We have a warehouse operator who wants a small driverless robot that drives under a rack, lifts it and carries it to the packing stations. They run the fleet themselves, and their own fitters do and pay for the repairs, so wearing parts must come off with hand tools. Plan on 300 robots a year, priced in the middle of the market.

The racks are fixed. They are about 1 m square, with a flat underside 400 mm above the floor and 950 mm clear between the legs both ways. A full rack weighs up to 300 kg, with its centre up to 80 mm off the middle and 450 mm above the underside. Its feet must come at least 30 mm off the floor, within 5 seconds. The robot has to turn on the spot under a rack while the rack keeps its heading, and it should be able to give a rack a quarter turn in 3 seconds. We want 1.4 m/s in a clear aisle and 8 hours of work on a charge. Floors are dry indoor concrete, with joints that have lips up to 4 mm. There are code labels on the floor at the stations and under the middle of each rack, but no wires or tape in between. People walk the same aisles, so it has to satisfy ISO 3691-4, and nobody may trap a finger in the robot when the load comes down. Keep the robot under 160 kg, which is what the customer's workshop hoist takes.

We're a sheet-metal, welding and machining shop. Large moulds won't pay at this volume, and our deburring drum only takes pieces up to 300 mm long.

# The design

**1. What the rack fixes**

I rate the robot a little beyond the brief: 300 kg with its centre 100 mm off the axis and 500 mm above the raised load face. I take the robot as 145 kg, so it weighs 445 kg or 4.4 kN laden.

- Height: the load face travels from 380 to 440 mm. It passes under the rack with 20 mm to spare and raises it by 40 mm.
- Plan: 584 mm wide and 710 mm long over the bumpers. The bumpers' corners sweep a circle of 856 mm, which leaves 47 mm to the legs on each side.
- Lifting force: (300 + 31 kg of moving lift) × 9.81 = 3.25 kN.
- Tipping moment: 300 × 9.81 × 0.1 = 294 N m.

**2. Drive wheels that grip both laden and empty**

Two driven wheels on the centre line let the robot turn on the spot. The simple layout has fixed casters and a spring on each drive wheel. Those springs would have to press about 1.75 kN onto the wheels for the laden robot. The empty one weighs only 1.4 kN and would be lifted off its casters.

So each drive wheel shares a rocker with a rear caster, and its grip grows with the load. The two front casters share a beam. The body then rests on three pivots, and all wheels follow the floor by 2.5° each way. Two die springs per rocker add (161 × 7 − 118 × 4.5) N × 0.1 m = 60 N m to load the wheel and hold the body level. I estimate that the drive wheels carry 40 % of the laden weight.

**3. Wheel drives beside the lift**

There are 454 mm between the wheels. Two motors of 125 mm lying across, each with some 80 mm of inline gearbox, would leave 44 mm for a lift post of 120 mm. The motors therefore lie lengthwise and drive through 16:1 right-angle reducers, whose output flanges carry the wheels.

- Torque: 1.27 × 16 × 0.9 = 18 N m a wheel, or 450 N of thrust at a radius of 80 mm.
- Need: 445 kg × 0.5 m/s² plus 2 % rolling drag = 310 N.
- Speed: 3,000 / 16 = 187.5 rpm, which gives 1.57 m/s.

The tread is polyurethane moulded onto a steel rim. Two grooves hold it sideways, and twelve blind holes key it against the drive's torque.

**4. One screw in the middle for the lift**

A scissor lift needs its greatest force when it is flat, which is where this one starts. Four corner screws need four nuts kept in step. I use one 32 × 10 ball screw on the axis. A turning screw with its nut in the plate would stand up through the lowered plate by the whole stroke, so here the nut turns and the screw rises with the plate. The nut sits in a hollow spindle on two taper roller bearings.

- Force: 0.64 N m × 10 × 3 × 0.85 × 2π × 0.9 / 0.01 m = 9.2 kN.
- Speed: 3,000 / 30 = 100 rpm, or 16.7 mm/s, so 60 mm takes about 4 s.
- The motor's brake holds the load without power.

The screw bears on the lift plate through a spherical washer and takes no side load. Four 25 mm shafts in 80 mm bronze bushes take the tipping moment. With the pressure centres 53 mm apart and a friction of 0.15, they add 2 × 294 / 0.053 × 0.15 = 1.7 kN of drag. The total of 4.9 kN is well inside the drive's rating.

**5. A turntable that holds the rack's heading**

A sealed crossed-roller bearing on the lift plate carries a 120-tooth ring, an aluminium neck and the 490 mm disc. The tipping moment loads the bearing with 2 × 294 / 0.1475 = 4.0 kN, against a static rating of 76.8 kN. The drive gives 0.64 × 40 × 5 × 0.8 = 102 N m at 90°/s. A 1 m square rack has about 53 kg m², so a quarter turn takes 1 + 0.8 = 1.8 s before friction.

At its lower stop the disc still stands 25 mm above the shell, the gap that ISO 13854 asks for a finger.

**6. Seeing people, labels and walls**

Two safety scanners look out through low slots at the ends, and pressure-sensitive edges line both bumpers. At top speed the scanner guards 3.0 m: 1.57² / (2 × 0.5) = 2.46 m to stop, 0.24 m for response, 0.15 m for the rack and a margin. Laden, the rack stands (1,000 − 710) / 2 = 145 mm past the bumper and would eat the margin of a field set for the robot alone. The fields are the same when it runs empty, so the scanners need no word of the load. A safety controller reads scanners, edges, stop buttons and wheel encoders.

A navigation scanner looks out of a slot high in the far end. Two cameras on the turning axis read the labels: one hangs in the lift post's foot, the other looks up through the disc.

**7. Power for a shift**

A 48 V, 35 Ah battery stands between the rear casters. I estimate 170 W over a shift, so 90 % of 1,640 Wh lasts 8.7 hours. Four servo drives sit on aluminium side panels that take their heat, so there is no fan. How warm they get under the closed shell has still to be worked out. Slack loops in P-clips feed the rockers and the lift plate; nothing on the disc has wires. All leads of the shell meet in one plug under a hatch.

**8. Making it at 300 a year**

- Shell: 8 mm ABS thermoformed over a male tool, with 1.5° of draft. An injection mould of this size would not pay.
- Base plate, rockers and beam: laser-cut and welded. Seats and bores are machined afterwards, so weld distortion stays out of them.
- Low slots' liners, roofs and brackets: 2 mm steel, laser-cut and bent, with clinch nuts for threads.
- Spindle, post, pins, guide shafts and gears: turned. Pins and shafts are hardened and ground where bushes run.
- Base plate and disc are too long for the drum, so their exposed edges are chamfered by machine. Liners and roofs have theirs milled. How gearbox plate, beam, frame rails, drive panels, skirts and bumper rails, also over 300 mm, are deburred isn't settled.

**9. Assembly and service**

1. Put the lower springs on their tie rods, fit rockers and beam to the welded base, then add the upper springs. A sleeve on each tie rod fixes the preload.
2. Build the post with spindle and bearings, and screw it down.
3. Add gearbox plate, guide shafts, screw, lift plate and turntable.
4. Fit wheels, liners with their electrics, battery, upper frame and panels.
5. Lower the prewired shell, plug it in, and add skirts and disc.

For a wheel change the robot hangs from two M10 eye bolts in the neck. Stands must carry it before anyone reaches underneath. The skirts come off, and the wheel drops out below. Two nipples under the hatch grease the post's bearings and the ball nut.

The pressed-in parts come off with hand screw pullers:

- Pivots' bushes: cut from 11.5 to 9.5 mm, of which 8 mm lie in the bore. That leaves 21.2 − 2 × 8 = 5.2 mm between the two, where an internal puller hooks behind them. Uncut, they would leave 1.2 mm.
- Lift post's bearings: with the round nut off, a puller screwed to the post's foot drives the spindle up out of the lower ring. The upper ring sits tight under the spindle's flange, so two M8 threads run through the flange. Screws of 40 mm push the ring 40 − 20 = 20 mm down, and a puller then gets behind it. I estimate 10 kN for the tightest fit, or 0.2 × 8 mm × 5 kN = 8 N m a screw. The outer rings stand (86 − 80) / 2 = 3 mm into the post's bore, enough for an internal puller.

A threaded rod with discs draws the new ones in.

**10. Check against the brief**

- 300 kg, 80 mm off and 450 mm up: missed by the casters. The lift and turntable sums above hold at a larger offset. I estimate 120 kg on the worst caster while the robot speeds up or brakes, rated 150. A stop on the brakes after a power failure brings it to about 150 for a moment, with nothing in hand. The casters must be a stronger type, with a reserve for shocks at 1.57 m/s, and may need more room in the low slots and in the base plate, whose openings leave the present ones 3 mm to swing. Their load with shocks, their type and that room have still to be worked out. A load test must prove the whole path.
- Rack height and feet: met, 380 mm lowered and 40 mm of lift.
- Lift within 5 s: met, about 4 s.
- Turning between the legs: met, 856 mm.
- Quarter turn in 3 s: met, about 2 s, but only where people are kept out.
- 1.4 m/s: met forwards, 1.57 m/s. Missed in reverse when laden. There I limit it to 0.3 m/s, because a power-failure stop with the load set back lifts the front casters for a moment. So before a laden run down an aisle the controller turns the robot under the rack to drive forwards. Whether the operator can work with that is still to be asked.
- 8 hours: 8.7 by estimate with a new battery, to be tested. Once it has lost 8 % of its capacity it falls short, so a larger one or charging within the shift must be agreed.
- 4 mm lips: to be tested. With a centred load a caster pair carries 1.3 kN and needs 1.3 × 0.48 = 0.62 kN of thrust. With the load far forward the tyres may not grip enough from rest, and the robot then needs a run-up. It has none if it stops at a lip, so the grip with that load must be worked out, and larger front casters or stronger rocker springs fitted if it falls short.
- Finding its way: to be tested. The slot's back wall leaves the navigation scanner about 210° of its 270°.
- ISO 3691-4: to be assessed and tested. The carried rack's legs stand in the low scanners' view, 475 mm to the side and 198 mm ahead, or 67° off the axis. So the fields end short of them beyond 65°, and guard the rack's full width from 35 mm ahead of its legs. They see nobody beside the robot, where a turning rack's corners sweep out to 0.71 m, and scanners on the sides would trip on its legs. So the controller turns a rack only in a zone closed to people, and keeps its heading everywhere else.
- Fingers: met, 27 mm in work against 25 mm. A whole hand needs 100 mm and fits in under the raised disc, so that gap still needs a guard.
- Under 160 kg: the budget is 132 kg, but the pieces add up to about 142. Both are inside; to be weighed.
- Repairs with hand tools: met for wheels, and for the pivots' bushes and the lift post's bearings, which are pressed in. Hand screw pullers get 5.2 mm of room behind the bushes, and 20 mm behind the bearing ring under the spindle's flange. Casters, guide bushes, ball nut and slewing bearing are screwed on, and the grip mat comes off with the disc. Changing the battery means taking off disc and shell, also with hand tools. It charges in place, but the fitters must be asked whether that will do.
- Price: not costed. Parts and work must be, and set against the middle of the market, before release.

The model below doesn't have the stronger casters or the guard under the disc yet. They hold up its release.

design.py (build123d, millimetres) builds the pieces and their assembly, and ends with product, the parts list, where each made piece names the folder of its shop programs. Its other words: bodies: what moves as one, the first standing still; joins: how the copies of a body hold; joints: a tree, each at 0 in the pose drawn; stops: copies that meet at the end of a range; couples: gears, screws, belts and cables; rolls: how it runs on the floor; springs: their two ends; cables: drawn only; order: each copy with the way it comes from, and how far; show: about six seconds of the product at work; along: threaded on before the wire is fixed; in_place: wound, tied or threaded where it sits; carries: the load of its use; yearly: how many are made in a year; spec: the ratings, loads, sizes and flows of such a product; drives: what moves each axis; tools: tool points with their payload; unit: two parts of one bought reducer or screw. Part 1 of 5:

FILE: design.py
"""Lifting warehouse robot for 300 kg: two driven wheels on rockers, a ball-screw lift and a turntable."""

import functools
import math

from build123d import *

# The screen end faces -y. Heights are above the floor; those of the lift are given as lowered.

LOW = (Align.CENTER, Align.CENTER, Align.MIN)
HIGH = (Align.CENTER, Align.CENTER, Align.MAX)
FLIP = Rot(180, 0, 0)
SIDES = (-1, 1)
PITCH = {3: 0.5, 4: 0.7, 5: 0.8, 6: 1, 8: 1.25, 10: 1.5, 12: 1.75}
TAP_DRILL = {3: 2.5, 4: 3.3, 5: 4.2, 6: 5, 8: 6.8, 10: 8.5, 12: 10.2}
CLEARANCE = {3: 3.4, 4: 4.5, 5: 5.5, 6: 6.6, 8: 9, 10: 11, 12: 13.5}
SINK = {4: 9, 5: 11.2, 6: 13.5, 8: 18}  # countersinks for ISO 10642
FIT = 0.04  # comes off a pilot or pin that slides into a bore H7
LEAD_IN = 0.5
EDGE_BREAK, SHEET_BREAK = 0.5, 0.4  # on the cut edges that a hand meets: drawn on plates, and only milled on liners and roofs
THICK_WASHER = 4  # DIN 6340
NUT_M8_T = 6.8
SHEET = 2
CLINCH_HOLE, STANDOFF_HOLE = {4: 5.4, 5: 6.4}, 4.2  # for self-clinching nuts and standoffs M3, which carry the threads in sheet
RIVET_HOLE, RIVET_HEAD, RIVET_HEAD_T = 6, 9, 0.8  # for rivet nuts M4, which carry the threads in tube


def polar(radius, angle):
    return radius * math.cos(math.radians(angle)), radius * math.sin(math.radians(angle))


def bolt_circle(d, count, start=0, about=(0, 0)):
    return [(about[0] + x, about[1] + y) for x, y in (polar(d / 2, start + 360 * k / count) for k in range(count))]


def corners(across, along, about=(0, 0)):
    return [(about[0] + i * across / 2, about[1] + j * along / 2) for i in SIDES for j in SIDES]


# Shell
HALF_W, HALF_L, CORNER_R = 292, 343, 38  # at the rim
BOW_R = 1250
BOW_Y = BOW_R - HALF_L  # centre of each bowed end, beyond the middle
RIM_Z, DECK_Z = 97, 334
WALL = 4.2  # what the 8 mm sheet thins to
DRAFT = 1.5  # so that the shell leaves its tool
LEAN = math.tan(math.radians(DRAFT))
BEVEL_W, BEVEL_H, BEVEL_R = 14, 14, 12
SLANT, SLANT_Y, SLANT_R = 35, -262, 10
SLANT_FACE = Plane((0, SLANT_Y, DECK_Z), (1, 0, 0), (0, -math.cos(math.radians(SLANT)), math.sin(math.radians(SLANT))))
PLATFORM_D, PLATFORM_H, PLATFORM_SLOPE, PLATFORM_R = 460, 7, 50, 9
PLATFORM_Z = DECK_Z + PLATFORM_H
NECK_HOLE = 250
LOW_SLOT_Z, LOW_SLOT_Y = 125, 262
HIGH_SLOT_Z, HIGH_SLOT_H, HIGH_SLOT_Y = 254, 41, 217
HIGH_SLOT_END_R, HIGH_SLOT_END = 50, (HALF_W + 18, HIGH_SLOT_Y + 45)  # the slot ends in the cutter's round
STRIP_Z, STRIP_H, STRIP_T, STRIP_GROOVE = 199, 14, 2.5, 1.5
STRIP_FEED_X, STRIP_FEED_D = -100, 5  # hole for the strip's lead
SCREEN_AT = SLANT_FACE * Pos(0, -71)
SCREEN_BEZEL, SCREEN_GLASS, SCREEN_WINDOW, SCREEN_BACK = (128, 92), (110, 66), (120, 84), (96, 66)
SCREEN_T, SCREEN_BAR = 4, (8, 1.5)  # a light bar runs along the bezel's lower edge: its width and depth
SCREEN_SCREWS = corners(108, 56)
SLANT_BUTTONS, SLANT_BUTTON_D = [SLANT_FACE * Pos(90, -52), SLANT_FACE * Pos(90, -83)], 16.2
RECESS_X, RECESS_Z, RECESS, RECESS_R, RECESS_DEEP, RECESS_WALL = 192, 160, (100, 42), 6, 12, 3
RECESS_HOLES = [(-24, 22), (7, 19), (33, 16)]  # place and thread of socket, button and lamp
WELL_Y, WELL_Z, WELL, WELL_H, WELL_DRAFT = -181, 256, (118, 70), 35, 2  # main and key switch lie sunk in the left side, which no load covers
HATCH_AT, HATCH, HATCH_R, HATCH_T = (220, -205), (82, 86), 5, 4
HATCH_MAGNETS, MAGNET_D, MAGNET_T = [(0, -37), (0, 37)], 6, 2
HATCH_FULCRUM = 15  # pressed beyond this, the hatch tips up and can be gripped
CONTACT_X, CONTACT_Z, CONTACT_D, CONTACT_T, CONTACT_STUD, CONTACT_RELIEF = 60, 165, 30, 4, 24, (6.2, 3)  # docking contacts at the far end
LUG_D, LUG_T, LUG_BARREL, LUG_L = 14, 1, 5.5, 18  # their ring terminals
HIGH_LINER_T = 3
SHELL_FOOT_Y, SHELL_FOOT_H, SHELL_FOOT_T, SHELL_FOOT_LIP, SHELL_FOOT_NOTCH = (170, 240), 35, 10, 12, (14, 4)  # the shell stands on the trays, over their pillars
WIPER_D, WIPER_T = 268, 3  # shuts the gap round the neck

# Skirt, bumpers and slot liners
SKIRT_W, SKIRT_L, SKIRT_R, SKIRT_Z = 287, 335, 35, 25
SKIRT_FLAT = 3  # between the bow and each corner
SKIRT_LAP, SKIRT_LAP_Y = 10, 240  # the sides rise inside the shell and steady its rim
SKIRT_ANGLE = math.degrees(math.asin((SKIRT_W - SKIRT_R) / math.hypot(BOW_Y + SKIRT_L - SKIRT_R, SKIRT_FLAT)) - math.atan(SKIRT_FLAT / (BOW_Y + SKIRT_L - SKIRT_R)))
BRACKET_W, BRACKET_LEG, BRACKET_HOLE, BRACKET_Y, BRACKET_ANGLE = 30, 26, 16, 232, 2  # screwed from below, so that each skirt draws off lengthwise
BUMPER_Z, BUMPER_H, BUMPER_T, BUMPER_TAIL, RAIL_T = 42, 25, 16, 18, 4
BUMPER_CAP, BUMPER_CAP_PROUD = 8, 0.8  # end caps of the safety edges
RAIL_SCREW_ANGLES, RAIL_LEAD_ANGLES, RAIL_LEAD_D = (-10.5, -3.5, 3.5, 10.5), (-6.8,), 7
LINER_W, LINER_Y, TRAY_Z, TRAY_Y = 284, 264, 147, 186
TRAY_TONGUE_X, TRAY_TONGUE_Y = (165, 273), 118  # carries the fuses
CASTER_WINDOW, CASTER_WINDOW_Z = (96, 72), 117  # the casters' pads swing through the back of the slots, behind the scanners' fields
ROOF_FLANGE, ROOF_SCREWS, ROOF_SCREW_Z = 24, (-250, -38, 38, 250), 111
SCANNER_Y, SCANNER_HEAD, SCANNER_BODY, SCANNER_BODY_H = 302, 48, 56, 45
SCANNER_SCREWS = corners(43, 43)
SCANNER_PLUG = (-SCANNER_BODY / 2, 8, -28)
LOW_SCANNER, LOW_SCANNER_BACK, LOW_SCANNER_SCREWS = (80, 80, 66), 10, corners(66, 36)  # a safety scanner 80 x 80 x 95, upside down on the slot's roof
LOW_SCANNER_HEAD, LOW_SCANNER_HEAD_H = (52, 44), 29
LOW_SCANNER_DATA, LOW_SCANNER_SYSTEM = ((LOW_SCANNER[0] / 2, 20, z) for z in (52, 32))  # its plugs
SHORT_PILLAR, LONG_PILLAR = (250, 288), (277, 199)

# Chassis
BASE_Z, BASE_T = 25, 10
FLOOR_Z = BASE_Z + BASE_T
WEB_X, WEB_T, WEB_Y, WEB_THREAD = 133, 12, (-110, 130), 16
WEB_TAB, SIDE_TABS, CROSS_TABS = 36, (-72, 92), (-70, 70)
CROSS_WEB_Y = WEB_Y[0] + WEB_T / 2
SIDE_WEB_SCREWS, CROSS_WEB_SCREWS = (-55, 0, 55), (-60, 60)
MID_Z, MID_T, MID_SIZE = 152, 12, (330, 220)  # gearbox plate
MID_TOP = MID_Z + MID_T
MID_SCREWS = [(side * WEB_X, y) for side in SIDES for y in SIDE_WEB_SCREWS] + [(x, CROSS_WEB_Y) for x in CROSS_WEB_SCREWS]
TUBE, TUBE_WALL, TUBE_R, FRAME_X, FRAME_Y, FRAME_POST_Y = 20, 2, 2.5, 152, (-215, 190), 78
FOOT, FOOT_T, FOOT_SPAN, DRIVER_HOLE = (22, 60), 6, 42, 11  # the feet pass the lift plate with 1 to spare, and no weld stands over their inner edges
BUFFER_D, BUFFER_H, BUFFER_PLATE, BUFFER_STUD, BUFFER_THREAD = 15, 15, 1.5, 10, 5  # rubber mounts M4, which hold the shell down on its feet
SHELL_SCREW_Y = 118
FRAME_Z = PLATFORM_Z - WALL - BUFFER_H - RIVET_HEAD_T - TUBE / 2  # middle of the top tubes
FRAME_FACE = FRAME_X + TUBE / 2 + RIVET_HEAD_T  # where the panels and the service bracket bear
FRAME_POST_H = FRAME_Z - TUBE / 2 - MID_TOP - FOOT_T
FRAME_POSTS = corners(2 * FRAME_X, 2 * FRAME_POST_Y)
FOOT_SCREWS = [(x, y + end * FOOT_SPAN / 2) for x, y in FRAME_POSTS for end in SIDES]
SHELL_SCREWS = corners(2 * FRAME_X, 2 * SHELL_SCREW_Y)

# Running gear
WHEEL_D, WHEEL_W, TRACK, RIM_D, RIM_POCKET, RIM_WEB = 160, 46, 500, 144, 124, 12
AXLE_Z, WHEEL_PLAY = WHEEL_D / 2, 3.5
RIM_GROOVE, RIM_GROOVE_DEEP, RIM_GROOVE_Z = 4, 2, (10, WHEEL_W - 10)  # hold the tread sideways
RIM_KEY_COUNT, RIM_KEY_D, RIM_KEY_DEEP = 12, 10, 4  # blind holes, whose studs of tread bear 1.6 MPa at the drive's peak
WHEEL_PILOT, WHEEL_SCREWS = 32, bolt_circle(52, 6)
ROCKER_X, PIVOT_Y, PIVOT_Z, SWING = 185, 160, 70, 2.5  # the body pitches about the rockers' pins, so they lie far behind the lift and low; each wheel travels 7 both ways
SPRING_X, SPRING_Y, SPRING_D, SPRING_BORE = 210, 60, 25, 12.5  # die springs to ISO 10243, above and below a lug of each rocker: they load its wheel and hold the body level
ROCKER_SPRING, COUNTER_SPRING = (64, 57, 161), (32, 27.5, 118)  # free length, fitted length, N/mm; both press over the whole swing
ROCKER_LUG, ROCKER_LUG_T, ROCKER_LUG_HOLE = (49, 32), 10, 14
ROCKER_LUG_Z = FLOOR_Z + COUNTER_SPRING[1]
ROD_L, SLEEVE_D, SLEEVE_WALL, SLEEVE_L = 130, 12, 1.5, COUNTER_SPRING[1] + ROCKER_LUG_T + ROCKER_SPRING[1]  # the nut seats on the sleeve, which so sets the preload
ARM_T, ARM_DROP, ARM_DEPTH, ARM_TAIL, ARM_TAB = 22, 20, 21, 10, 30
BEAM_DIP = (88, 7)  # under the near scanner
BOSS_D, BOSS_T = 34, 21.2  # spot-faced on both sides, so that the plate's tolerance stays out of the fork
PIN_D, PIN_L, PIN_SPIGOT, PIN_SPIGOT_L, SHAFT_THREAD = 20, 42, 14, 17, 19
BUSH_D, BUSH_L, BUSH_FLANGE, BUSH_CHAMFER = 23, 9.5, 1.5, 1.5  # flanged bush to ISO 3547, cut from 11.5 so that a puller gets in between two, in a bore H7 whose chamfer clears the bend under the flange
SEAT, SEAT_H, SEAT_FLOOR, SEAT_LEAD_IN, SIDE_PLAY = (60, 45), 55, 11, 1, 0.4
SEAT_SLOT = BOSS_T + 2 * BUSH_FLANGE + SIDE_PLAY
SEAT_SCREWS, SEAT_THREAD = corners(42, 24), 15
SEAT_DOWELS, DOWEL_DEEP = [(-21, 0), (21, 0)], 7.5  # blind at both ends, so that no dowel can drop out
STOP_PAD, STOP_PAD_R, STOP_PAD_T, STOP_PAD_X = (26, 24), 2, 6, 185  # on the base plate, under the beam's legs
EAR, EAR_PAD, EAR_SLOT = (44, 52), (36, 48), (29, 14)  # an ear of the gearbox plate stops each rocker both ways, over its axle
LIMITER_D, LIMITER_H, WIDE_WASHER = 12, 40, 35
NOSE_Z = PIVOT_Z + (MID_Z - STOP_PAD_T - PIVOT_Z - (PIVOT_Y + EAR_PAD[1] / 2) * math.tan(math.radians(SWING))) * math.cos(math.radians(SWING))  # the rocker's top under the ear
CASTER_Y, BEAM_Y, FRONT_CASTER_X, CASTER_H, CASTER_D, CASTER_W, CASTER_TRAIL, CASTER_HOLE = 248, -248, 100, 100, 80, 16, 19, 130
CASTER_PAD, CASTER_PAD_T, CASTER_PLATE_T, CASTER_SCREWS = (84, 64), 8, 6, corners(64, 46)
DRIVE_BOX, DRIVE_NECK = (74, 76, 78), 72  # wheel reducer; from its output to the motor's flange
DRIVE_PAD, DRIVE_PAD_T, DRIVE_PAD_SLOT, DRIVE_SCREWS, DRIVE_DOWELS = (74, 82), 10, (ARM_T + 1.5, ARM_TAB + 0.6), corners(54, 58), [(0, -29), (0, 29)]
DRIVE_PLAY = 3  # round each drive, where it dips into the base plate
GUARD_W, GUARD_Y, GUARD_H, GUARD_FOOT, GUARD_T = 54, 90, 138, 24, 1.5
GUARD_X, GUARD_SCREWS, GUARD_CLIPS = TRACK / 2 + 2, corners(30, 208), [(-11, -80), (11, -80)]
MOTOR_SQUARE, MOTOR_PILOT, MOTOR_PILOT_H, MOTOR_SHAFT, MOTOR_KEY_TO, MOTOR_FLANGE = 60, 50, 3, 14, 9.3, 8  # 60 mm servo flange
MOTOR_SCREWS = bolt_circle(70, 4, 45)
HUB_D, HUB_SCREW_AT = 22, 12  # input hub of a reducer, and its set screw from the motor's flange
HUB_KEY_HOLE = 12  # in the base plate, under the set screw of the lift's motor
WHEEL_MOTOR_L, LIFT_MOTOR_L, TURN_MOTOR_L = 125, 100, 100
WHEEL_RATIO, LIFT_RATIO, TURN_RATIO = 16, 10, 40

# Lift
STROKE, OVERRUN, RAISED = 60, 2, 19
TRAVEL = STROKE + 2 * OVERRUN
MODULE, BACKLASH, PINION_TEETH, LIFT_TEETH, RING_TEETH = 2, 0.08, 24, 72, 120
PINION_W, PINION_HUB, PINION_HUB_L, PINION_KEY, PINION_KEY_TO = 22, 28, 10, 5, 10.3  # keyway to DIN 6885
PINION_L = PINION_HUB_L + PINION_W
LIFT_PINION_AT = polar(MODULE * (PINION_TEETH + LIFT_TEETH) / 2, -15)
TURN_PINION_AT = (0, -MODULE * (PINION_TEETH + RING_TEETH) / 2)
ANGLE_BOX, ANGLE_NECK = 62, 58  # lift and turning reducers
BOX_SHAFT, BOX_SHOULDER, BOX_SHAFT_END = 16, 5, 35  # output of a size 60 reducer, from its flange
LIFT_BOX_H, LIFT_BOX_AXIS, TURN_BOX_H, TURN_BOX_AXIS = 80, 47, 95, 62
POST_D, POST_FOOT, POST_SEAT, POST_EDGE, POST_PILOT, POST_SHOULDER, POST_THREAD = 120, 118, 1, 0.3, 114, 86, 15
POST_Z = FLOOR_Z - POST_SEAT  # in a register that is milled with the webs' tops
POST_PLAY = 0.15  # comes off both its ends; the gears' backlash and the floating screw take it up
POST_H, POST_STEP = MID_TOP - 2 - POST_Z, MID_Z - 1 - POST_Z  # the post only centres the gearbox plate, which lies on the webs
POST_SCREWS = [polar(54, angle) for angle in (35, 145, 215, 325)]
TAPER_BORE, TAPER_D, TAPER_T, TAPER_CUP, SEAL_T = 60, 95, 23, 17.5, 0.3  # bearing 32012, and its sealing ring
CUP_SEAT, CONE_SEAT = TAPER_D - 0.03, TAPER_BORE + 0.02  # N7 and k6
UPPER_CUP_Z, LOWER_CUP_Z = 127, 112
NIPPLE, NIPPLE_Z, NIPPLE_THREAD = (5.5, 7, 3), (UPPER_CUP_Z + LOWER_CUP_Z) / 2, 8  # grease goes in between the bearings
GREASE_LINE, GREASE_BORE = 4, 2.5  # two lines run from nipples under the hatch
ELBOW_AXIS, ELBOW_REACH, UNION_HEAD, UNION_L, END_SCREW_HEAD, END_SCREW_L = 9.5, 21, 10, 22, 10, 20
SCREW_OUTLET = 30  # below its shoulder: with the lift lowered, the screw lets the grease into its turning nut
GEAR_Z, GEAR_W = 170, 18
SPINDLE_FLANGE, SPINDLE_L, SPINDLE_THREAD, SPINDLE_RELIEF = 84, 96, 16, (57, 4)
SPINDLE_BORE, SPINDLE_SEAT, SPINDLE_KEYWAY = 40, 34, (8, 3, 22)  # the keyway's width, depth and length, for the lock washer's tongue
ROUND_NUT_D, ROUND_NUT_T, LOCK_WASHER_T = 80, 11, 1.5  # KM 12 and MB 12, set with an axial socket
SPINDLE_FLANGE_T = GEAR_Z - UPPER_CUP_Z - TAPER_T - SEAL_T
SCREW_D, SCREW_LEAD, SCREW_L, SCREW_END, SCREW_FLATS = 32, 10, 131, 20, 16
BALL_WASHER_D, BALL_WASHER_H, BALL_WASHER_R, BALL_SEAT, BALL_SEAT_DEEP = 36, 11.2, 27, 38, 4  # DIN 6319: the screw floats, and takes thrust only
SCREW_SLOT, SCREW_SLOT_R, SCREW_PLAY = (SCREW_FLATS + 0.4, 22), 4, 0.8  # its flats lie loosely in the lift plate, and its end washer stands clear
NUT_D, NUT_L, NUT_FLANGE, NUT_FLATS, NUT_FLANGE_T, NUT_NIPPLE = 50, 62, 80, 62, 12, 22.5  # short ball nut 3210, and the angle of its grease port
NUT_SCREWS, NUT_THREAD = [polar(32.5, angle) for angle in (0, 45, 135, 180, 225, 315)], 12.5
SPINDLE_JACKS = [(0, side * 34.5) for side in SIDES]  # threads M8 through the spindle's flange, for screws that push the upper bearing's ring off
LIFT_Z, LIFT_T, LIFT_SIZE, LIFT_NOSE, LIFT_STEP = 210, 14, (280, 224), 70, 7  # faced on both sides
LAND_D, LAND_H, SPIGOT_H = 136, 1, 3.5  # a land, flat within 0.03, carries the slewing bearing's inner ring alone, and a spigot centres it
LIFT_H = LIFT_T + LAND_H + SPIGOT_H
SCREW_END_L = BALL_WASHER_H + LIFT_H - BALL_SEAT_DEEP + SCREW_PLAY
LIFT_GROOVE, LIFT_GROOVE_DEEP, LIFT_GROOVE_X, LIFT_GROOVE_Y = 6, 4.5, 38, (4, -120)  # ways for the rack camera's lead and the screw's grease line, under the slewing bearing
SPIGOT_FLATS = 2 * LIFT_GROOVE_X - LIFT_GROOVE - 2
GUIDES, GUIDE_D, COLLAR_D, COLLAR_T, COLLAR_SEAT, GUIDE_THREAD = corners(226, 170), 25, 40, 8, 2, 24  # each shaft stands on a wide collar, drawn into a bored register
SLIDE_D, SLIDE_L, SLIDE_FLANGE, SLIDE_FLANGE_T, SLIDE_SCREWS = 33, 80, 54, 8, bolt_circle(44, 4, 45)  # plain bronze bushes, which take the load's tipping moment
GUIDE_ROOT, STOP_RING_T, STOP_RING_BORE = 1, 4, GUIDE_D + 2
GUIDE_Z, GUIDE_L = MID_TOP - COLLAR_SEAT, COLLAR_T + STOP_RING_T + SLIDE_L + TRAVEL
LIMIT_Y, LIMIT_Z = 48, (LIFT_Z + 4, LIFT_Z + TRAVEL + LIFT_T - 4)  # switches at which the lift slows
SWITCH_GAP, SWITCH_L = 1.2, 30  # set by the switches' nuts

# Turntable
SLEW_BORE, SLEW_D, SLEW_RACE, SLEW_T, SLEW_SINK = 90, 210, 147.5, 25, (14, 8.6)  # crossed roller ring of size 148: flush rings, counterbored from opposite faces
SLEW_INNER, SLEW_OUTER, NECK_SCREWS = bolt_circle(112, 12), bolt_circle(187, 12), bolt_circle(186, 6, 15)
RING_W, RING_H, RING_HUB, RING_BORE, RING_PILOT, RING_STEP = 20, 26, 226, 152, 164, 3  # the hub keeps the neck clear of the pinion
RING_SKIRT, RING_REGISTER = 16, 4  # the teeth hang round the bearing, within reach of the reducer's shaft
RING_Z = LIFT_Z + LIFT_T + LAND_H + SLEW_T - RING_SKIRT
ZERO_AT, ZERO_THREAD, ZERO_HEAD = (-60, -93), 10, 5  # the turntable's zero switch senses a screw's head under the ring
NECK_D, NECK_H = 240, 106  # lowered, the disc leaves 25 over the platform, and traps no finger
NECK_BORE, NECK_FLANGE, NECK_THREAD = 204, 11, 18
DISC_D, DISC_T, DISC_EDGE, MAT_D, MAT_T = 490, 10, 1, 484, 2
DISC_HOLE, DISC_SCREWS, MAT_BORE = 110, bolt_circle(222, 8), 250
EYES, EYE_THREAD = bolt_circle(222, 2, 22.5), 22  # threads M10 in the neck, for the eye bolts by which the robot is hoisted
WINDOW_D, WINDOW_T = 134, 3
DISC_Z = RING_Z + RING_H + NECK_H
TOTE, TOTE_Y, TOTE_BAND, TOTE_CELLS, TOTE_ROW, TOTE_RIB = (358, 372, 284), 25, 26, 6, 55, (3, 9)
TOTE_SLOT, TOTE_SLOTS = (4, 38), (50, 148, 246)  # where its walls hook into each other

# Electrics
BATTERY, BATTERY_Y = (235, 115, 210), 192.5
BATTERY_SCREWS = corners(140, 64, (0, 190))
RETAINER_W, RETAINER_Y, RETAINER_FOOT, RETAINER_Z = 118, (138, 170, 215), 26, RIM_Z - SHEET
RETAINER_H = FLOOR_Z + BATTERY[2] - RETAINER_Z
RETAINER_SCREWS, RETAINER_FIT = corners(268, 16, (0, 154)), 5.1  # close holes, so that the scanner comes back into line
PANEL_Y, PANEL_Z, PANEL_T, PANEL_STEP = (-105, 201), (176, 300), 3, (92, 195)  # the step passes over the fuses
PANEL_SCREWS = [(side * FRAME_POST_Y, z) for side in SIDES for z in (182, 293)]
SERVO_Y, SERVO_Z, SERVO, SERVO_SCREWS = (-32, 128), 243, (141, 90, 34), corners(131, 70)
CLIP_W, CLIP_T = 10, 1.2  # nylon P-clips
LOOP_CLIPS, TONGUE = [(-126 - 22 * k, 200) for k in range(4)], (-200, 28)  # on a tongue of the panel: its end and its height
TIE_AT, TIE_W = 15, 3.6  # from the turning motor's flange
BOARD_AT, BOARD, BOARD_R, BOARD_T, BOARD_PILLAR = (-206, -223), (120, 68), 2, 1.6, 8
BOARD_SCREWS = corners(110, 58)
BOARD_PLUGS = dict(supply=(-38, 27), low=(-19, 27), high=(0, 27), zero=(19, 27), safety=(38, 27), battery=(-40, -27), network=(-24, -27), controller=(-4, -27), shell=(28, -27))
SAFETY_AT, SAFETY, SAFETY_SCREWS = (-86, -219), (90, 60, 95), corners(104, 40)
CONTROLLER_AT, CONTROLLER, CONTROLLER_SCREWS = (70, -226), (170, 48, 115), corners(184, 28)
NETWORK_AT, NETWORK, NETWORK_SCREWS = (214, -224), (56, 60, 24), [(-34, 0), (34, 0)]
CONVERTER_AT, CONVERTER, CONVERTER_SCREWS = (-192, 222), (100, 66, 40), corners(114, 44)
CONTACTOR_AT, CONTACTOR_SCREWS = (146, 225), [(0, -26), (0, 26)]
FUSE_AT, FUSE_SCREWS = (181, 220), [(0, -32), (0, 32)]
BLOCK_AT, BLOCK_SCREWS = (234, 190), corners(60, 124)
SPEAKER_AT, SPEAKER_HOLE, SPEAKER_SCREWS = (-85, 92), 56, corners(53, 53)
CAMERA, CAMERA_LENS, CAMERA_SCREWS, CAMERA_PILLAR, CAMERA_PILLARS = (36, 36, 14), 20, corners(24, 24), 70, [(0, -33), (0, 33)]
CAMERA_PLUG = 5.6
FLOOR_CAMERA_Z, CAMERA_HOLE, CAMERA_LEAD_D = 65, 64, 12  # it hangs in the post's foot and looks down the turning axis
HANGER, HANGER_Y, HANGER_SCREWS, HANGER_THREAD = (36, 122), 30, [(0, -54), (0, 54)], 10
SERVICE_Y, SERVICE_Z, SERVICE_REACH, SERVICE_SCREWS = (-244, -160), 280, 100, (-200, -175)
SERVICE_SOCKET_AT, SHELL_PLUG_AT, UNIONS_AT = (208, -188), (248, -205), [(196, -220), (220, -220)]
SWITCH_BRACKET_X, MAIN_SWITCH_AT, KEY_SWITCH_AT = 238, (24, 0), (-34, 0)  # back of the bracket's face; places in the well
ISOLATOR, ISOLATOR_PLATE, ISOLATOR_SCREWS, ISOLATOR_HOLE, ISOLATOR_THREAD = (58, 58, 60), (64, 64, 6), corners(48, 48), 12, 12  # cam switch of frame size 64
ISOLATOR_TERMINALS = [(side * 16, -ISOLATOR[1] / 2, -34) for side in SIDES]
KEY_CONTACTS, KEY_DEEP, KEY_SOCKET, KEY_TONGUE, KEY_NOTCH = (30, 40, 29), 45, (19, 4), (3, 20, 2), (3.2, 13)  # the hole is notched to IEC 60947-5-1
D_SUB, D_SUB_SHELL, D_SUB_CUT, D_SUB_SCREWS, D_SUB_POST, D_SUB_HOOD = (18, 67), (11, 52), (12.4, 54), [(0, -30.5), (0, 30.5)], 6, 31  # D-sub, shell size 5
PLUG_H = 8
SERVO_PLUGS = dict(motor=(-36, -30), encoder=(0, -30), supply=(36, -30), bus_a=(-30, 30), speed=(0, 30), bus_b=(30, 30))
SAFETY_PLUGS = dict(supply=(-33, -18), near_edge=(-11, -18), near_scanner=(11, -18), stops=(33, -18), key=(-33, 0), drives=(-11, 0), coil=(33, 0),
                    left=(-33, 18), far_edge=(-11, 18), far_scanner=(11, 18), right=(33, 18))
CONTROLLER_PLUGS = dict(board=(-50, 10), speaker=(-30, 10), screen=(-10, 10), service=(30, 10), network=(50, 10))
AERIALS = [(-72, -10), (72, -10)]
NETWORK_PLUGS = dict(controller=(-17, -18), supply=(0, -18), front=(17, -18), rack=(-17, 18), floor=(0, 18), high=(17, 18), rear=(17, 0))
CONVERTER_PLUGS = dict(supply=(30, -15), output=(-30, -15))
FUSE_PLUGS = dict(supply=(0, 15), output=(0, -15))
BLOCK_PLUGS = dict(supply=(-20, 44), minus=(24, 44), live=(-20, 26), converter=(2, 44), lift=(2, 26), turn=(-20, 2), left=(10, 2), right=(26, 2))
CONTACTOR_PLUGS = dict(supply=(-9, -9), output=(9, 9), live=(9, -9), coil=(-9, 9))
BATTERY_PLUGS = dict(plus=(98, 165), minus=(98, 190), charge=(70, 190), dock=(70, 165), data=(-80, 190))  # x and height on its far face
BLOCK, FUSE, CONTACTOR_H = (76, 110, 36), (26, 50, 28), 52
BLOCK_LID = (68, 40, 6)  # over the blade fuses


# ---------------------------------------------------------------- shared features and places

def outline(half_w, half_l, corner):
    """The robot's plan: straight sides, bowed ends, round corners."""
    with BuildSketch() as plan:
        Rectangle(2 * half_w, 2 * BOW_R)
        for end in SIDES:
            with Locations((0, end * BOW_Y)):
                Circle(BOW_Y + half_l, mode=Mode.INTERSECT)
        fillet(plan.vertices(), corner)
    return plan.sketch


def shell_plan(z, inset=0):
    inset += (z - RIM_Z) * LEAN
    return outline(HALF_W - inset, HALF_L - inset, CORNER_R - inset)


def on_shell(x, z, end):
    """The plane that touches the shell's near (-1) or far (1) end, y up and z outward."""
    radius = BOW_R - (z - RIM_Z) * LEAN
    out = Vector(x, end * math.sqrt(radius ** 2 - x ** 2)) / radius
    return Plane(Vector(0, -end * BOW_Y, z) + out * radius, Vector(0, 0, 1).cross(out), out + Vector(0, 0, LEAN))


def on_skirt(angle, z, proud=0):
    """The plane that touches the near skirt at that angle round its bow, z outward."""
    out = Vector(*polar(1, angle - 90))
    return Plane(Vector(0, BOW_Y, z) + out * (BOW_Y + SKIRT_L + proud), Vector(0, 0, 1).cross(out), out)


def bent(path, t):
    """The section of a sheet that lies left of a path; its square bends have one thickness as inside radius."""
    spots = [Vector(spot) for spot in path]
    ways = [(b - a).normalized() for a, b in zip(spots, spots[1:])]
    lefts = [Vector(), *(Vector(-way.Y, way.X) * t for way in ways), Vector()]
    others = [spot + before + after for spot, before, after in zip(spots, lefts, lefts[1:])]
    with BuildSketch() as section:
        Polygon(*spots, *others[::-1], align=None)
        for spot, other, before, after in zip(spots[1:], others[1:], ways, ways[1:]):
            outside, inside = (spot, other) if before.cross(after).Z > 0 else (other, spot)
            fillet(section.vertices().sort_by_distance(inside)[0], t)
            fillet(section.vertices().sort_by_distance(outside)[0], 2 * t)
    return section.sketch


def bow_band(proud, t):
    """The plan of a band that follows the near skirt's bow and runs on straight at both ends."""
    with BuildSketch() as band:
        with BuildLine():
            tips = []
            for off in (proud, proud + t):
                left, middle, right = (on_skirt(angle, 0, off) for angle in (-SKIRT_ANGLE, 0, SKIRT_ANGLE))
                ThreePointArc(left.origin, middle.origin, right.origin)
                tips.append([Line(left.origin, left.origin - left.x_dir * BUMPER_TAIL) @ 1, Line(right.origin, right.origin + right.x_dir * BUMPER_TAIL) @ 1])
            for inner, outer in zip(*tips):
                Line(inner, outer)
        make_face()
    return band.sketch


@functools.cache
def tapped(size, depth):
    """A blind thread from z = 0 down, drilled three pitches deeper."""
    with BuildPart() as hole:
        Cylinder(size / 2, depth, align=HIGH)
        Cylinder(TAP_DRILL[size] / 2, depth + 3 * PITCH[size], align=HIGH)
    return hole.part


def spur_gear(teeth):
    """Involute teeth of 20 degrees, the first on +x."""
    pitch_r, pressure = MODULE * teeth / 2, math.radians(20)
    base_r, root_r, tip_r = pitch_r * math.cos(pressure), pitch_r - 1.25 * MODULE, pitch_r + MODULE
    involute = lambda angle: math.tan(angle) - angle
    half = lambda r: math.degrees((math.pi * MODULE / 2 - BACKLASH) / (2 * pitch_r) + involute(pressure) - involute(math.acos(min(base_r / r, 1))))
    flank = (max(root_r, base_r), pitch_r, tip_r)
    with BuildLine() as tooth:
        for side in SIDES:
            ThreePointArc(*(polar(r, side * half(r)) for r in flank))
            if root_r < base_r:
                Line(polar(root_r, side * half(root_r)), polar(base_r, side * half(base_r)))
        Line(polar(tip_r, -half(tip_r)), polar(tip_r, half(tip_r)))
        Line(polar(root_r, half(root_r)), polar(root_r, 360 / teeth - half(root_r)))
    return Face(Wire([edge.rotate(Axis.Z, 360 * k / teeth) for k in range(teeth) for edge in tooth.edges()]))


def rims(part, *wanted):
    """The round edges of those (diameter, z)."""
    return [edge for edge in part.edges().filter_by(GeomType.CIRCLE) if any(abs(2 * edge.radius - d) < 0.01 and abs(edge.arc_center.Z - z) < 0.01 for d, z in wanted)]


def spread(places, spots, z=0, turn=Rot()):
    """A place at each spot of a pattern, in each of the places."""
    return [Location(place) * Pos(x, y, z) * turn for place in places for x, y in spots]


def clip_reach(d):
    """From a P-clip's screw to its cable."""
    return 8 + d / 2


def plan_of(places):
    return [(place.position.X, place.position.Y) for place in places]


HUB_SCREW = Pos(0, HUB_D / 2, HUB_SCREW_AT) * Rot(-90, 0, 0)
ENDS = [Rot(0, 0, 0), Rot(0, 0, 180)]
RECESSES = [on_shell(-end * RECESS_X, RECESS_Z, end) for end in SIDES]
RECESS_WINDOWS = [Plane(recess.origin, recess.x_dir, -opposite.z_dir) for recess, opposite in zip(RECESSES, RECESSES[::-1])]  # cut while the shell lies on its opposite wall
WELL_WINDOW = Plane(((WELL_Z - RIM_Z) * LEAN - HALF_W, WELL_Y, WELL_Z), (0, -1, 0), (-1, 0, -LEAN))  # likewise
CONTACTS = [on_shell(side * CONTACT_X, CONTACT_Z, 1) for side in SIDES]
SEATS = [Pos(-ROCKER_X, PIVOT_Y), Pos(ROCKER_X, PIVOT_Y) * Rot(0, 0, 180), Pos(0, BEAM_Y) * Rot(0, 0, -90)]  # each pin lies along its seat's x
CASTERS = [Pos(side * x, y) for x, y in ((ROCKER_X, CASTER_Y), (FRONT_CASTER_X, BEAM_Y)) for side in SIDES]
EARS = [(side * ROCKER_X, 0) for side in SIDES]
SPRINGS = [(side * SPRING_X, SPRING_Y) for side in SIDES]
RIM_KEYS = [Rot(0, 0, 360 * k / RIM_KEY_COUNT) * Pos(RIM_D / 2, 0, WHEEL_W / 2) * Rot(0, 90, 0) for k in range(RIM_KEY_COUNT)]
POST_PORT = Pos(0, -POST_D / 2, NIPPLE_Z - POST_Z) * Rot(90, 0, 0)
NUT_PORT = Rot(0, 0, NUT_NIPPLE) * Pos(NUT_FLANGE / 2, 0, NUT_FLANGE_T / 2) * Rot(0, 90, 0)
CAMERA_LEAD = Pos(-POST_D / 2, 0, FLOOR_CAMERA_Z - CAMERA[2] / 2 - POST_Z) * Rot(0, -90, 0)  # where the floor camera's lead leaves the post
GUARDS = [Pos(side * GUARD_X, 0) for side in SIDES]
BRACKET_SAG = (BRACKET_W / 2) ** 2 / (2 * BOW_R)
HALF_BRACKETS = [*(Pos(side * (SKIRT_W - SHEET), -BRACKET_Y) * Rot(0, 0, side * 90) for side in SIDES),
                 *(Pos(on_skirt(side * BRACKET_ANGLE, 0, -SHEET - BRACKET_SAG).origin) * Rot(0, 0, side * BRACKET_ANGLE) for side in SIDES)]
BRACKETS = [end * place for end in ENDS for place in HALF_BRACKETS]  # each foot points along its y
SHORT_PILLARS, LONG_PILLARS = ([(side * x, end * y) for end in SIDES for side in SIDES] for x, y in (SHORT_PILLAR, LONG_PILLAR))
SEAT_HOLES, SEAT_DOWEL_HOLES = plan_of(spread(SEATS, SEAT_SCREWS)), plan_of(spread(SEATS, SEAT_DOWELS))
SKIRT_HOLES = plan_of(spread(BRACKETS, [(0, BRACKET_HOLE)]))
BASE_M5 = plan_of(spread(GUARDS, GUARD_SCREWS)) + SHORT_PILLARS + LONG_PILLARS + RETAINER_SCREWS
BASE_M4 = plan_of(spread([Pos(*SPEAKER_AT)], SPEAKER_SCREWS))
FRONT_TRAY_M3 = plan_of(spread([Pos(*BOARD_AT)], BOARD_SCREWS))
FRONT_TRAY_M4 = plan_of(spread([Pos(*CONTROLLER_AT)], CONTROLLER_SCREWS) + spread([Pos(*NETWORK_AT)], NETWORK_SCREWS) + spread([Pos(*SAFETY_AT)], SAFETY_SCREWS))
REAR_TRAY_M4 = [spot for at, screws in ((CONVERTER_AT, CONVERTER_SCREWS), (CONTACTOR_AT, CONTACTOR_SCREWS), (FUSE_AT, FUSE_SCREWS), (BLOCK_AT, BLOCK_SCREWS)) for spot in plan_of(spread([Pos(*at)], screws))]
PANEL_M4 = plan_of(spread([Pos(y, SERVO_Z) for y in SERVO_Y], SERVO_SCREWS))
LIFT_M5 = plan_of(spread([Pos(*at) for at in GUIDES], SLIDE_SCREWS))
LIFT_BOX_HOLES, TURN_BOX_HOLES = (plan_of(spread([Pos(*at)], MOTOR_SCREWS)) for at in (LIFT_PINION_AT, TURN_PINION_AT))


# ---------------------------------------------------------------- shell, skirts and liners

@functools.cache
def shell_body(inset, low):
    """The shell as a solid, that far inside its skin and down to that height."""
    bevel = math.atan2(BEVEL_W, BEVEL_H)
    knee = DECK_Z - BEVEL_H - inset * math.tan(bevel / 2)
    slant = SLANT_FACE.offset(-inset)
    foot = PLATFORM_D / 2 - inset * math.tan(math.radians(PLATFORM_SLOPE / 2))
    crown = foot - PLATFORM_H / math.tan(math.radians(PLATFORM_SLOPE))
    with BuildPart() as body:
        for z, further in ((low, inset), (knee, inset), (DECK_Z - inset, BEVEL_W + inset * math.tan(math.pi / 4 - bevel / 2))):
            with BuildSketch(Plane.XY.offset(z)):
                add(shell_plan(z, further))
        loft(ruled=True)
        split(bisect_by=slant, keep=Keep.BOTTOM)  # the flat face that carries the screen
        level = body.edges().filter_by(lambda edge: abs((edge @ 0).Z - (edge @ 1).Z) < 0.01 and edge.center().Z > knee - 1)
        fillet(level.filter_by(lambda edge: abs(slant.to_local_coords(edge @ 0.5).Z) > 0.01), BEVEL_R - inset)
        fillet(body.faces().filter_by(slant)[0].edges(), SLANT_R - inset)
        with Locations((0, 0, DECK_Z - inset)):  # platform under the disc
            Cone(foot, crown, PLATFORM_H, align=LOW)
        fillet(rims(body, (2 * crown, PLATFORM_Z - inset)), PLATFORM_R - inset)
        fillet(rims(body, (2 * foot, DECK_Z - inset)), PLATFORM_R / 3 + inset)
    return body.part


def make_shell():
    with BuildPart() as shell:
        add(shell_body(0, RIM_Z))
        add(shell_body(WALL, RIM_Z - 10), mode=Mode.SUBTRACT)
        with Locations((0, 0, PLATFORM_Z)):
            Hole(NECK_HOLE / 2, 2 * WALL)
            with Locations(*SHELL_SCREWS):
                CounterSinkHole(CLEARANCE[4] / 2, SINK[4] / 2, 2 * WALL, 90)
        with BuildSketch(Plane.XY.offset(DECK_Z)):
            with Locations(HATCH_AT):
                RectangleRounded(*HATCH, HATCH_R)
        extrude(amount=1.5 * WALL, both=True, mode=Mode.SUBTRACT)
        with BuildSketch(Plane.XY.offset(STRIP_Z - STRIP_H / 2)):  # groove of the light strip
            Rectangle(4 * HALF_W, 4 * HALF_L)
            add(shell_plan(STRIP_Z, STRIP_GROOVE), mode=Mode.SUBTRACT)
        extrude(amount=STRIP_H, mode=Mode.SUBTRACT)
        with Locations(*[(0, end * (LOW_SLOT_Y + 100), LOW_SLOT_Z) for end in SIDES]):  # slots of the low scanners
            Box(4 * HALF_W, 200, LOW_SLOT_Z, align=HIGH, mode=Mode.SUBTRACT)
        with BuildSketch(Plane.XY.offset(HIGH_SLOT_Z)):  # slot of the navigation scanner
            with Locations((0, HIGH_SLOT_END[1] + 100)):
                Rectangle(4 * HALF_W, 200)
            with Locations(*[(side * HIGH_SLOT_END[0], HIGH_SLOT_END[1]) for side in SIDES]):
                Circle(HIGH_SLOT_END_R)
        extrude(amount=HIGH_SLOT_H, mode=Mode.SUBTRACT)
        with BuildSketch(SCREEN_AT):
            RectangleRounded(*SCREEN_WINDOW, RECESS_R)
        with BuildSketch(*SLANT_BUTTONS):
            Circle(SLANT_BUTTON_D / 2)
        with BuildSketch(*RECESS_WINDOWS):
            RectangleRounded(*RECESS, RECESS_R)
        with BuildSketch(WELL_WINDOW):
            RectangleRounded(*WELL, RECESS_R)
        with BuildSketch(*CONTACTS):
            Circle(CLEARANCE[8] / 2)
        with BuildSketch(on_shell(STRIP_FEED_X, STRIP_Z, -1)):
            Circle(STRIP_FEED_D / 2)
        extrude(amount=2 * WALL, both=True, mode=Mode.SUBTRACT)
    return shell.part


def make_hatch():
    with BuildPart() as hatch:
        with BuildSketch():
            RectangleRounded(HATCH[0] - 1.6, HATCH[1] - 1.6, HATCH_R - 0.8)
        extrude(amount=HATCH_T)
        with Locations(*HATCH_MAGNETS):
            Cylinder(MAGNET_D / 2 + 0.05, MAGNET_T, align=LOW, mode=Mode.SUBTRACT)
    return hatch.part


def make_hatch_frame():
    with BuildPart() as frame:
        with BuildSketch():
            RectangleRounded(HATCH[0] + 10, HATCH[1] + 10, HATCH_R)
            RectangleRounded(HATCH[0] - 8, HATCH[1] - 26, HATCH_R, mode=Mode.SUBTRACT)
            with Locations((HATCH_FULCRUM, 0)):  # lets the hatch's outer edge dip
                RectangleRounded(HATCH[0] / 2 - HATCH_FULCRUM, HATCH[1], HATCH_R, align=(Align.MIN, Align.CENTER), mode=Mode.SUBTRACT)
            with Locations(*HATCH_MAGNETS):
                Circle(MAGNET_D / 2 + 0.05, mode=Mode.SUBTRACT)
        extrude(amount=HATCH_T)
    return frame.part


def make_button_recess():
    """Bonded behind a window of the shell; z = 0 touches the shell's skin."""
    inside_r = BOW_R - (RECESS_Z - RIM_Z) * LEAN - WALL - 0.1
    with BuildPart() as recess:
        with BuildSketch():
            RectangleRounded(RECESS[0] + 14, RECESS[1] + 14, RECESS_R)
        extrude(amount=-WALL - 4)
        with BuildSketch():
            RectangleRounded(RECESS[0] + 2 * RECESS_WALL, RECESS[1] + 2 * RECESS_WALL, RECESS_R + RECESS_WALL)
        extrude(amount=-RECESS_DEEP - RECESS_WALL)
        with Locations((0, 0, -WALL - 0.1 - inside_r)):  # the flange follows the bow
            Cylinder(inside_r, 2 * RECESS[1], rotation=(90, 0, 0), mode=Mode.INTERSECT)
        with BuildSketch():
            RectangleRounded(*RECESS, RECESS_R)
        extrude(amount=-RECESS_DEEP, mode=Mode.SUBTRACT)
        for x, size in RECESS_HOLES:
            with Locations((x, 0)):
                Hole(size / 2 + 0.2)
    return recess.part


def make_screen_clamp():
    with BuildPart() as clamp:
        with BuildSketch():
            RectangleRounded(SCREEN_WINDOW[0] + 14, SCREEN_WINDOW[1] + 14, 6)
            RectangleRounded(SCREEN_BACK[0] + 2, SCREEN_BACK[1] + 2, 3, mode=Mode.SUBTRACT)
            with Locations(*SCREEN_SCREWS):
                Circle(CLEARANCE[3] / 2, mode=Mode.SUBTRACT)
        extrude(amount=SHEET)
    return clamp.part


def make_high_liner():
    """Floor and back of the navigation scanner's slot; z = 0 is its underside."""
    t, floor = HIGH_LINER_T, HIGH_SLOT_Z - HIGH_LINER_T
    height, wide = DECK_Z - WALL - floor, HALF_W - WALL - 7
    with BuildPart() as liner:
        with BuildSketch(Plane.YZ):
            add(bent([(HIGH_SLOT_Y - 25, height - t), (HIGH_SLOT_Y - t, height - t), (HIGH_SLOT_Y - t, 0), (HALF_L, 0)], t))
        extrude(amount=wide, both=True)
        with BuildSketch():
            add(shell_plan(HIGH_SLOT_Z, WALL + 0.5))
            with Locations((0, SCANNER_Y)):
                Circle(SCANNER_HEAD / 2 + 2, mode=Mode.SUBTRACT)
        extrude(amount=height, mode=Mode.INTERSECT)
        with BuildSketch(Plane.XZ):  # clear of the shell's bevel, and of its platform
            Polygon((-wide, 0), (wide, 0), (wide, height - 28), (wide - 18, height - 10), (wide - 18, height), (18 - wide, height), (18 - wide, height - 10), (-wide, height - 28), align=None)
        extrude(amount=-HALF_L, mode=Mode.INTERSECT)
    return liner.part


def make_shell_foot():
    """Bonded to the shell's wall; x is the robot's y, and y its height over the tray, whose edge the lip hooks."""
    (start, end), (wide, high), edge = SHELL_FOOT_Y, SHELL_FOOT_NOTCH, TRAY_Y - 0.5
    with BuildPart() as foot:
        with BuildSketch():
            Polygon((start, -SHELL_FOOT_LIP), (edge - 4, -SHELL_FOOT_LIP), (edge, -SHELL_FOOT_LIP / 2), (edge, 0), (end, 0), (end, SHELL_FOOT_H), (start, SHELL_FOOT_H), align=None)
            with Locations((LONG_PILLAR[1], 0)):  # over the tray's screw
                RectangleRounded(wide, 2 * high, 1.5, mode=Mode.SUBTRACT)
        extrude(amount=SHELL_FOOT_T / 2, both=True)
    return foot.part


def make_neck_wiper():
    with BuildPart() as wiper:
        Cylinder(WIPER_D / 2, WIPER_T, align=LOW)
        Hole(NECK_D / 2)
    return wiper.part


def make_charging_contact():
    with BuildPart() as contact:
        Cylinder(CONTACT_D / 2, CONTACT_T, align=LOW)
        Cylinder(4, CONTACT_STUD, align=HIGH)  # M8
        Cylinder(4, CONTACT_RELIEF[1], align=HIGH, mode=Mode.SUBTRACT)  # thread relief
        Cylinder(CONTACT_RELIEF[0] / 2, CONTACT_RELIEF[1], align=HIGH)
        chamfer(rims(contact, (CONTACT_D, CONTACT_T), (8, -CONTACT_STUD)), 1)
    return contact.part


def make_skirt():
    """The near half; z = 0 is its lower edge."""
    corner = on_skirt(SKIRT_ANGLE, 0)
    with BuildPart() as skirt:
        with BuildSketch():
            with BuildLine():
                for off in (0, -SHEET):
                    bow = RadiusArc(on_skirt(0, 0, off).origin, on_skirt(SKIRT_ANGLE, 0, off).origin, -(BOW_Y + SKIRT_L + off))
                    flat = Line(bow @ 1, bow @ 1 + corner.x_dir * SKIRT_FLAT)
                    turn = JernArc(flat @ 1, corner.x_dir, SKIRT_R + off, 90 - SKIRT_ANGLE)
                    Line(turn @ 1, (SKIRT_W + off, -0.2))
                Line((SKIRT_W, -0.2), (SKIRT_W - SHEET, -0.2))
                Line((0, -SKIRT_L), (0, SHEET - SKIRT_L))
            make_face()
            mirror(about=Plane.YZ)
        extrude(amount=RIM_Z + SKIRT_LAP - SKIRT_Z)
        with Locations((0, -SKIRT_LAP_Y - 100, RIM_Z - SKIRT_Z)):
            Box(4 * SKIRT_W, 200, SKIRT_LAP, align=LOW, mode=Mode.SUBTRACT)
        for angles, d in ((RAIL_SCREW_ANGLES, CLINCH_HOLE[4]), (RAIL_LEAD_ANGLES, RAIL_LEAD_D)):
            with Locations(*[on_skirt(angle, BUMPER_Z - SKIRT_Z, 1) for angle in angles]):
                Hole(d / 2, 2 * SHEET)
    return skirt.part


def make_skirt_bracket():
    with BuildPart() as bracket:
        with BuildSketch(Plane.YZ):
            add(bent([(0, BRACKET_LEG), (0, 0), (BRACKET_LEG, 0)], SHEET))
        extrude(amount=BRACKET_W / 2, both=True)
        with Locations((0, BRACKET_HOLE)):
            Hole(CLINCH_HOLE[5] / 2)
    return bracket.part

def make_bumper_rail():
    with BuildPart() as rail:
        with BuildSketch():
            add(bow_band(0, RAIL_T))
        extrude(amount=BUMPER_H / 2, both=True)
        with Locations(*[on_skirt(angle, 0, RAIL_T - 0.1) for angle in RAIL_SCREW_ANGLES]):
            CounterSinkHole(CLEARANCE[4] / 2, SINK[4] / 2, 2 * RAIL_T, 90)
        with Locations(*[on_skirt(angle, 0, RAIL_T + 1) for angle in RAIL_LEAD_ANGLES]):
            Hole(RAIL_LEAD_D / 2, 2 * RAIL_T)
    return rail.part


def liner_plan():
    return outline(LINER_W, SKIRT_L - SHEET - 1, SKIRT_R - SHEET)


def low_liner(end, tray_holes):
    """Floor and back of a low scanner slot, bent on into a tray for the electrics; z = 0 is its underside."""
    floor = RIM_Z - SHEET
    path = [(-HALF_L, 0), (-LINER_Y, 0), (-LINER_Y, TRAY_Z - SHEET - floor), (-TRAY_Y, TRAY_Z - SHEET - floor)]
    with BuildPart() as liner:
        with BuildSketch(Plane((0, 0, 0), (0, -end, 0), (-end, 0, 0))):
            add(bent(path, SHEET))
        extrude(amount=LINER_W, both=True)
        with BuildSketch():
            add(liner_plan())
        extrude(amount=TRAY_Z - floor, mode=Mode.INTERSECT)
        if end > 0:  # room for the battery, and a tongue for the fuses
            with Locations((0, 0, TRAY_Z - floor - 4 * SHEET)):
                Box(BATTERY[0] + 15, 2 * HALF_L, 4 * SHEET, align=LOW, mode=Mode.SUBTRACT)
            with BuildSketch(Plane.XY.offset(TRAY_Z - floor)):
                with Locations((TRAY_TONGUE_X[0], TRAY_Y)):
                    RectangleRounded(TRAY_TONGUE_X[1] - TRAY_TONGUE_X[0], 2 * (TRAY_Y - TRAY_TONGUE_Y), 5, align=(Align.MIN, Align.CENTER))
            extrude(amount=-SHEET)
        with Locations((0, end * (SCANNER_Y - LOW_SCANNER_BACK), LOW_SLOT_Z - floor)):  # room for the scanner
            Box(LOW_SCANNER[0] + 4, LOW_SCANNER[1] + 4, TRAY_Z, align=LOW, mode=Mode.SUBTRACT)
        with Locations(*CASTERS):
            Box(*CASTER_WINDOW, CASTER_WINDOW_Z - floor, align=LOW, mode=Mode.SUBTRACT)
        with Locations(*[(x, y) for x, y in SHORT_PILLARS + LONG_PILLARS if y * end > 0]):
            Hole(CLEARANCE[5] / 2)
        with Locations(*[Pos(x, end * LINER_Y, ROOF_SCREW_Z - floor) * Rot(90, 0, 0) for x in ROOF_SCREWS]):
            Cylinder(CLINCH_HOLE[4] / 2, 4 * SHEET, mode=Mode.SUBTRACT)
        for d, spots in tray_holes.items():
            with Locations(*spots):
                Hole(d / 2)
    return liner.part


def make_front_liner():
    return low_liner(-1, {STANDOFF_HOLE: FRONT_TRAY_M3, CLINCH_HOLE[4]: FRONT_TRAY_M4})


def make_rear_liner():
    return low_liner(1, {CLINCH_HOLE[4]: REAR_TRAY_M4})


def make_slot_roof():
    """Shuts the near scanner slot off from the inside, and carries the scanner; z = 0 is the underside of its roof."""
    with BuildPart() as roof:
        with BuildSketch(Plane.YZ):
            add(bent([(-LINER_Y - SHEET, SHEET - ROOF_FLANGE), (-LINER_Y - SHEET, SHEET), (-HALF_L, SHEET)], SHEET))
        extrude(amount=LINER_W, both=True)
        with BuildSketch():
            add(liner_plan())
        extrude(amount=ROOF_FLANGE, both=True, mode=Mode.INTERSECT)
        with Locations(*[Pos(x, -LINER_Y, ROOF_SCREW_Z - LOW_SLOT_Z) * Rot(90, 0, 0) for x in ROOF_SCREWS]):
            Cylinder(CLEARANCE[4] / 2, 4 * SHEET, mode=Mode.SUBTRACT)
        with Locations(*[(side * (FRONT_CASTER_X + ROCKER_X) / 2, BEAM_Y, CASTER_WINDOW_Z - LOW_SLOT_Z) for side in SIDES]):  # over the casters of either end
            Box(ROCKER_X - FRONT_CASTER_X + CASTER_WINDOW[0], CASTER_WINDOW[1], ROOF_FLANGE, align=HIGH, mode=Mode.SUBTRACT)
        with Locations((0, -SCANNER_Y)):
            Hole(LOW_SCANNER_HEAD[0] / 2 + 0.5)
            with Locations(*LOW_SCANNER_SCREWS):
                Hole(CLEARANCE[4] / 2)
    return roof.part


# ---------------------------------------------------------------- chassis

def base_plate_blank():
    motor_tail = DRIVE_NECK + WHEEL_MOTOR_L + DRIVE_PLAY + 1
    with BuildPart() as plate:
        with BuildSketch():
            add(outline(SKIRT_W - SHEET - 0.5, SKIRT_L - SHEET - 0.5, SKIRT_R - SHEET))
            with Locations(*[(side * (TRACK + WHEEL_W) / 2, 0) for side in SIDES]):  # open to the side, so that a wheel comes off its hub and out below
                RectangleRounded(2 * (WHEEL_W + WHEEL_PLAY), WHEEL_D + 2 * WHEEL_PLAY, 6, mode=Mode.SUBTRACT)
            with Locations(*[(side * (ROCKER_X + 10), 0) for side in SIDES]):  # under the reducers
                RectangleRounded(DRIVE_BOX[0] + 2 * (10 + DRIVE_PLAY), DRIVE_BOX[1] + 4 * DRIVE_PLAY, 3, mode=Mode.SUBTRACT)
            with Locations(*EARS):  # under the motors
                RectangleRounded(MOTOR_SQUARE + 2 * DRIVE_PLAY, motor_tail, 10, align=(Align.CENTER, Align.MAX), mode=Mode.SUBTRACT)
            with Locations(*CASTERS):
                Circle(CASTER_HOLE / 2, mode=Mode.SUBTRACT)
            with Locations(SPEAKER_AT):
                Circle(SPEAKER_HOLE / 2, mode=Mode.SUBTRACT)
            with Locations((LIFT_PINION_AT[0], LIFT_PINION_AT[1] + ANGLE_NECK - HUB_SCREW_AT)):
                Circle(HUB_KEY_HOLE / 2, mode=Mode.SUBTRACT)
            Circle(CAMERA_HOLE / 2, mode=Mode.SUBTRACT)  # the floor camera looks through here, and comes out this way
            RectangleRounded(HANGER[0] + 4, HANGER[1] + 6, 3, mode=Mode.SUBTRACT)
            with Locations(*[Pos(side * WEB_X, y) * Rot(0, 0, 90) for side in SIDES for y in SIDE_TABS], *[Pos(x, CROSS_WEB_Y) for x in CROSS_TABS]):
                Rectangle(WEB_TAB + 0.6, WEB_T + 0.6, mode=Mode.SUBTRACT)
        extrude(amount=BASE_T)
    return plate.part


def make_base_plate():
    with BuildPart() as plate:
        add(base_plate_blank())
        chamfer(plate.faces().sort_by(Axis.Z)[0].edges(), EDGE_BREAK)
        for d, spots in ((8, SPRINGS), (5, BASE_M5), (4, BASE_M4)):
            with Locations(*[Pos(*spot) * FLIP for spot in spots]):
                CounterSinkHole(d / 2, d / 2 + EDGE_BREAK, BASE_T, 90)
        with Locations(*[(*spot, BASE_T) for spot in SEAT_DOWEL_HOLES]):
            Hole(3, DOWEL_DEEP)
        for size, spots in ((8, SEAT_HOLES), (6, POST_SCREWS), (5, SKIRT_HOLES)):  # screwed from below
            with Locations(*[Pos(*spot) * FLIP for spot in spots]):
                CounterSinkHole(CLEARANCE[size] / 2, SINK[size] / 2, BASE_T, 90)
        with Locations((0, 0, BASE_T)):  # the post's register
            Hole(POST_FOOT / 2, POST_SEAT)
    return plate.part


def web(start, end, tabs, screws, stock):
    """A web of the chassis, lying flat: x along it, y up from the base plate. The stock on its top is milled off after welding."""
    height, length = MID_Z - FLOOR_Z, end - start
    with BuildPart() as plate:
        with BuildSketch():
            with Locations(((start + end) / 2, height / 2)):
                with Locations((0, stock / 2)):
                    Rectangle(length, height + stock)
                with Locations(*[(side * (length / 4 - 4), -4) for side in SIDES]):
                    RectangleRounded(length / 2 - 30, height - 52, 18, mode=Mode.SUBTRACT)
            with Locations(*[(x, 0) for x in tabs]):
                Rectangle(WEB_TAB, 2 * (BASE_T - 1))
        extrude(amount=WEB_T / 2, both=True)
        with Locations(*[Pos(x, height) * Rot(-90, 0, 0) for x in screws]):
            add(tapped(6, WEB_THREAD), mode=Mode.SUBTRACT)
    return plate.part


def make_side_web(stock=0):
    return web(*WEB_Y, SIDE_TABS, SIDE_WEB_SCREWS, stock)


def make_cross_web(stock=0):
    return web(WEB_T / 2 - WEB_X, WEB_X - WEB_T / 2, CROSS_TABS, CROSS_WEB_SCREWS, stock)


def square_tube(start, end):
    """Along z."""
    with BuildPart() as tube:
        with BuildSketch(Plane.XY.offset(start)):
            RectangleRounded(TUBE, TUBE, TUBE_R)
            RectangleRounded(TUBE - 2 * TUBE_WALL, TUBE - 2 * TUBE_WALL, TUBE_R - TUBE_WALL, mode=Mode.SUBTRACT)
        extrude(amount=end - start)
    return tube.part


def make_frame_post():
    with BuildPart() as post:
        add(square_tube(0, FRAME_POST_H))
        with Locations(*[Pos(TUBE / 2, 0, z - MID_TOP - FOOT_T) * Rot(0, 90, 0) for y, z in PANEL_SCREWS if y > 0]):
            Hole(RIVET_HOLE / 2, 2 * TUBE_WALL)
    return post.part


def make_frame_rail():
    """Lies along z, with -y up; both sides are drilled for the service bracket."""
    with BuildPart() as rail:
        add(square_tube(*FRAME_Y))
        with Locations(*[Pos(0, -TUBE / 2, side * SHELL_SCREW_Y) * Rot(90, 0, 0) for side in SIDES], *[Pos(side * TUBE / 2, 0, y) * Rot(0, side * 90, 0) for side in SIDES for y in SERVICE_SCREWS]):
            Hole(RIVET_HOLE / 2, 2 * TUBE_WALL)
        with Locations(*[Pos(0, 0, y) * Rot(90, 0, 0) for x, y in FOOT_SCREWS if x > 0]):  # lets a driver down to the feet
            Hole(DRIVER_HOLE / 2)
    return rail.part


def make_frame_cross_rail():
    return square_tube(TUBE / 2 - FRAME_X, FRAME_X - TUBE / 2)
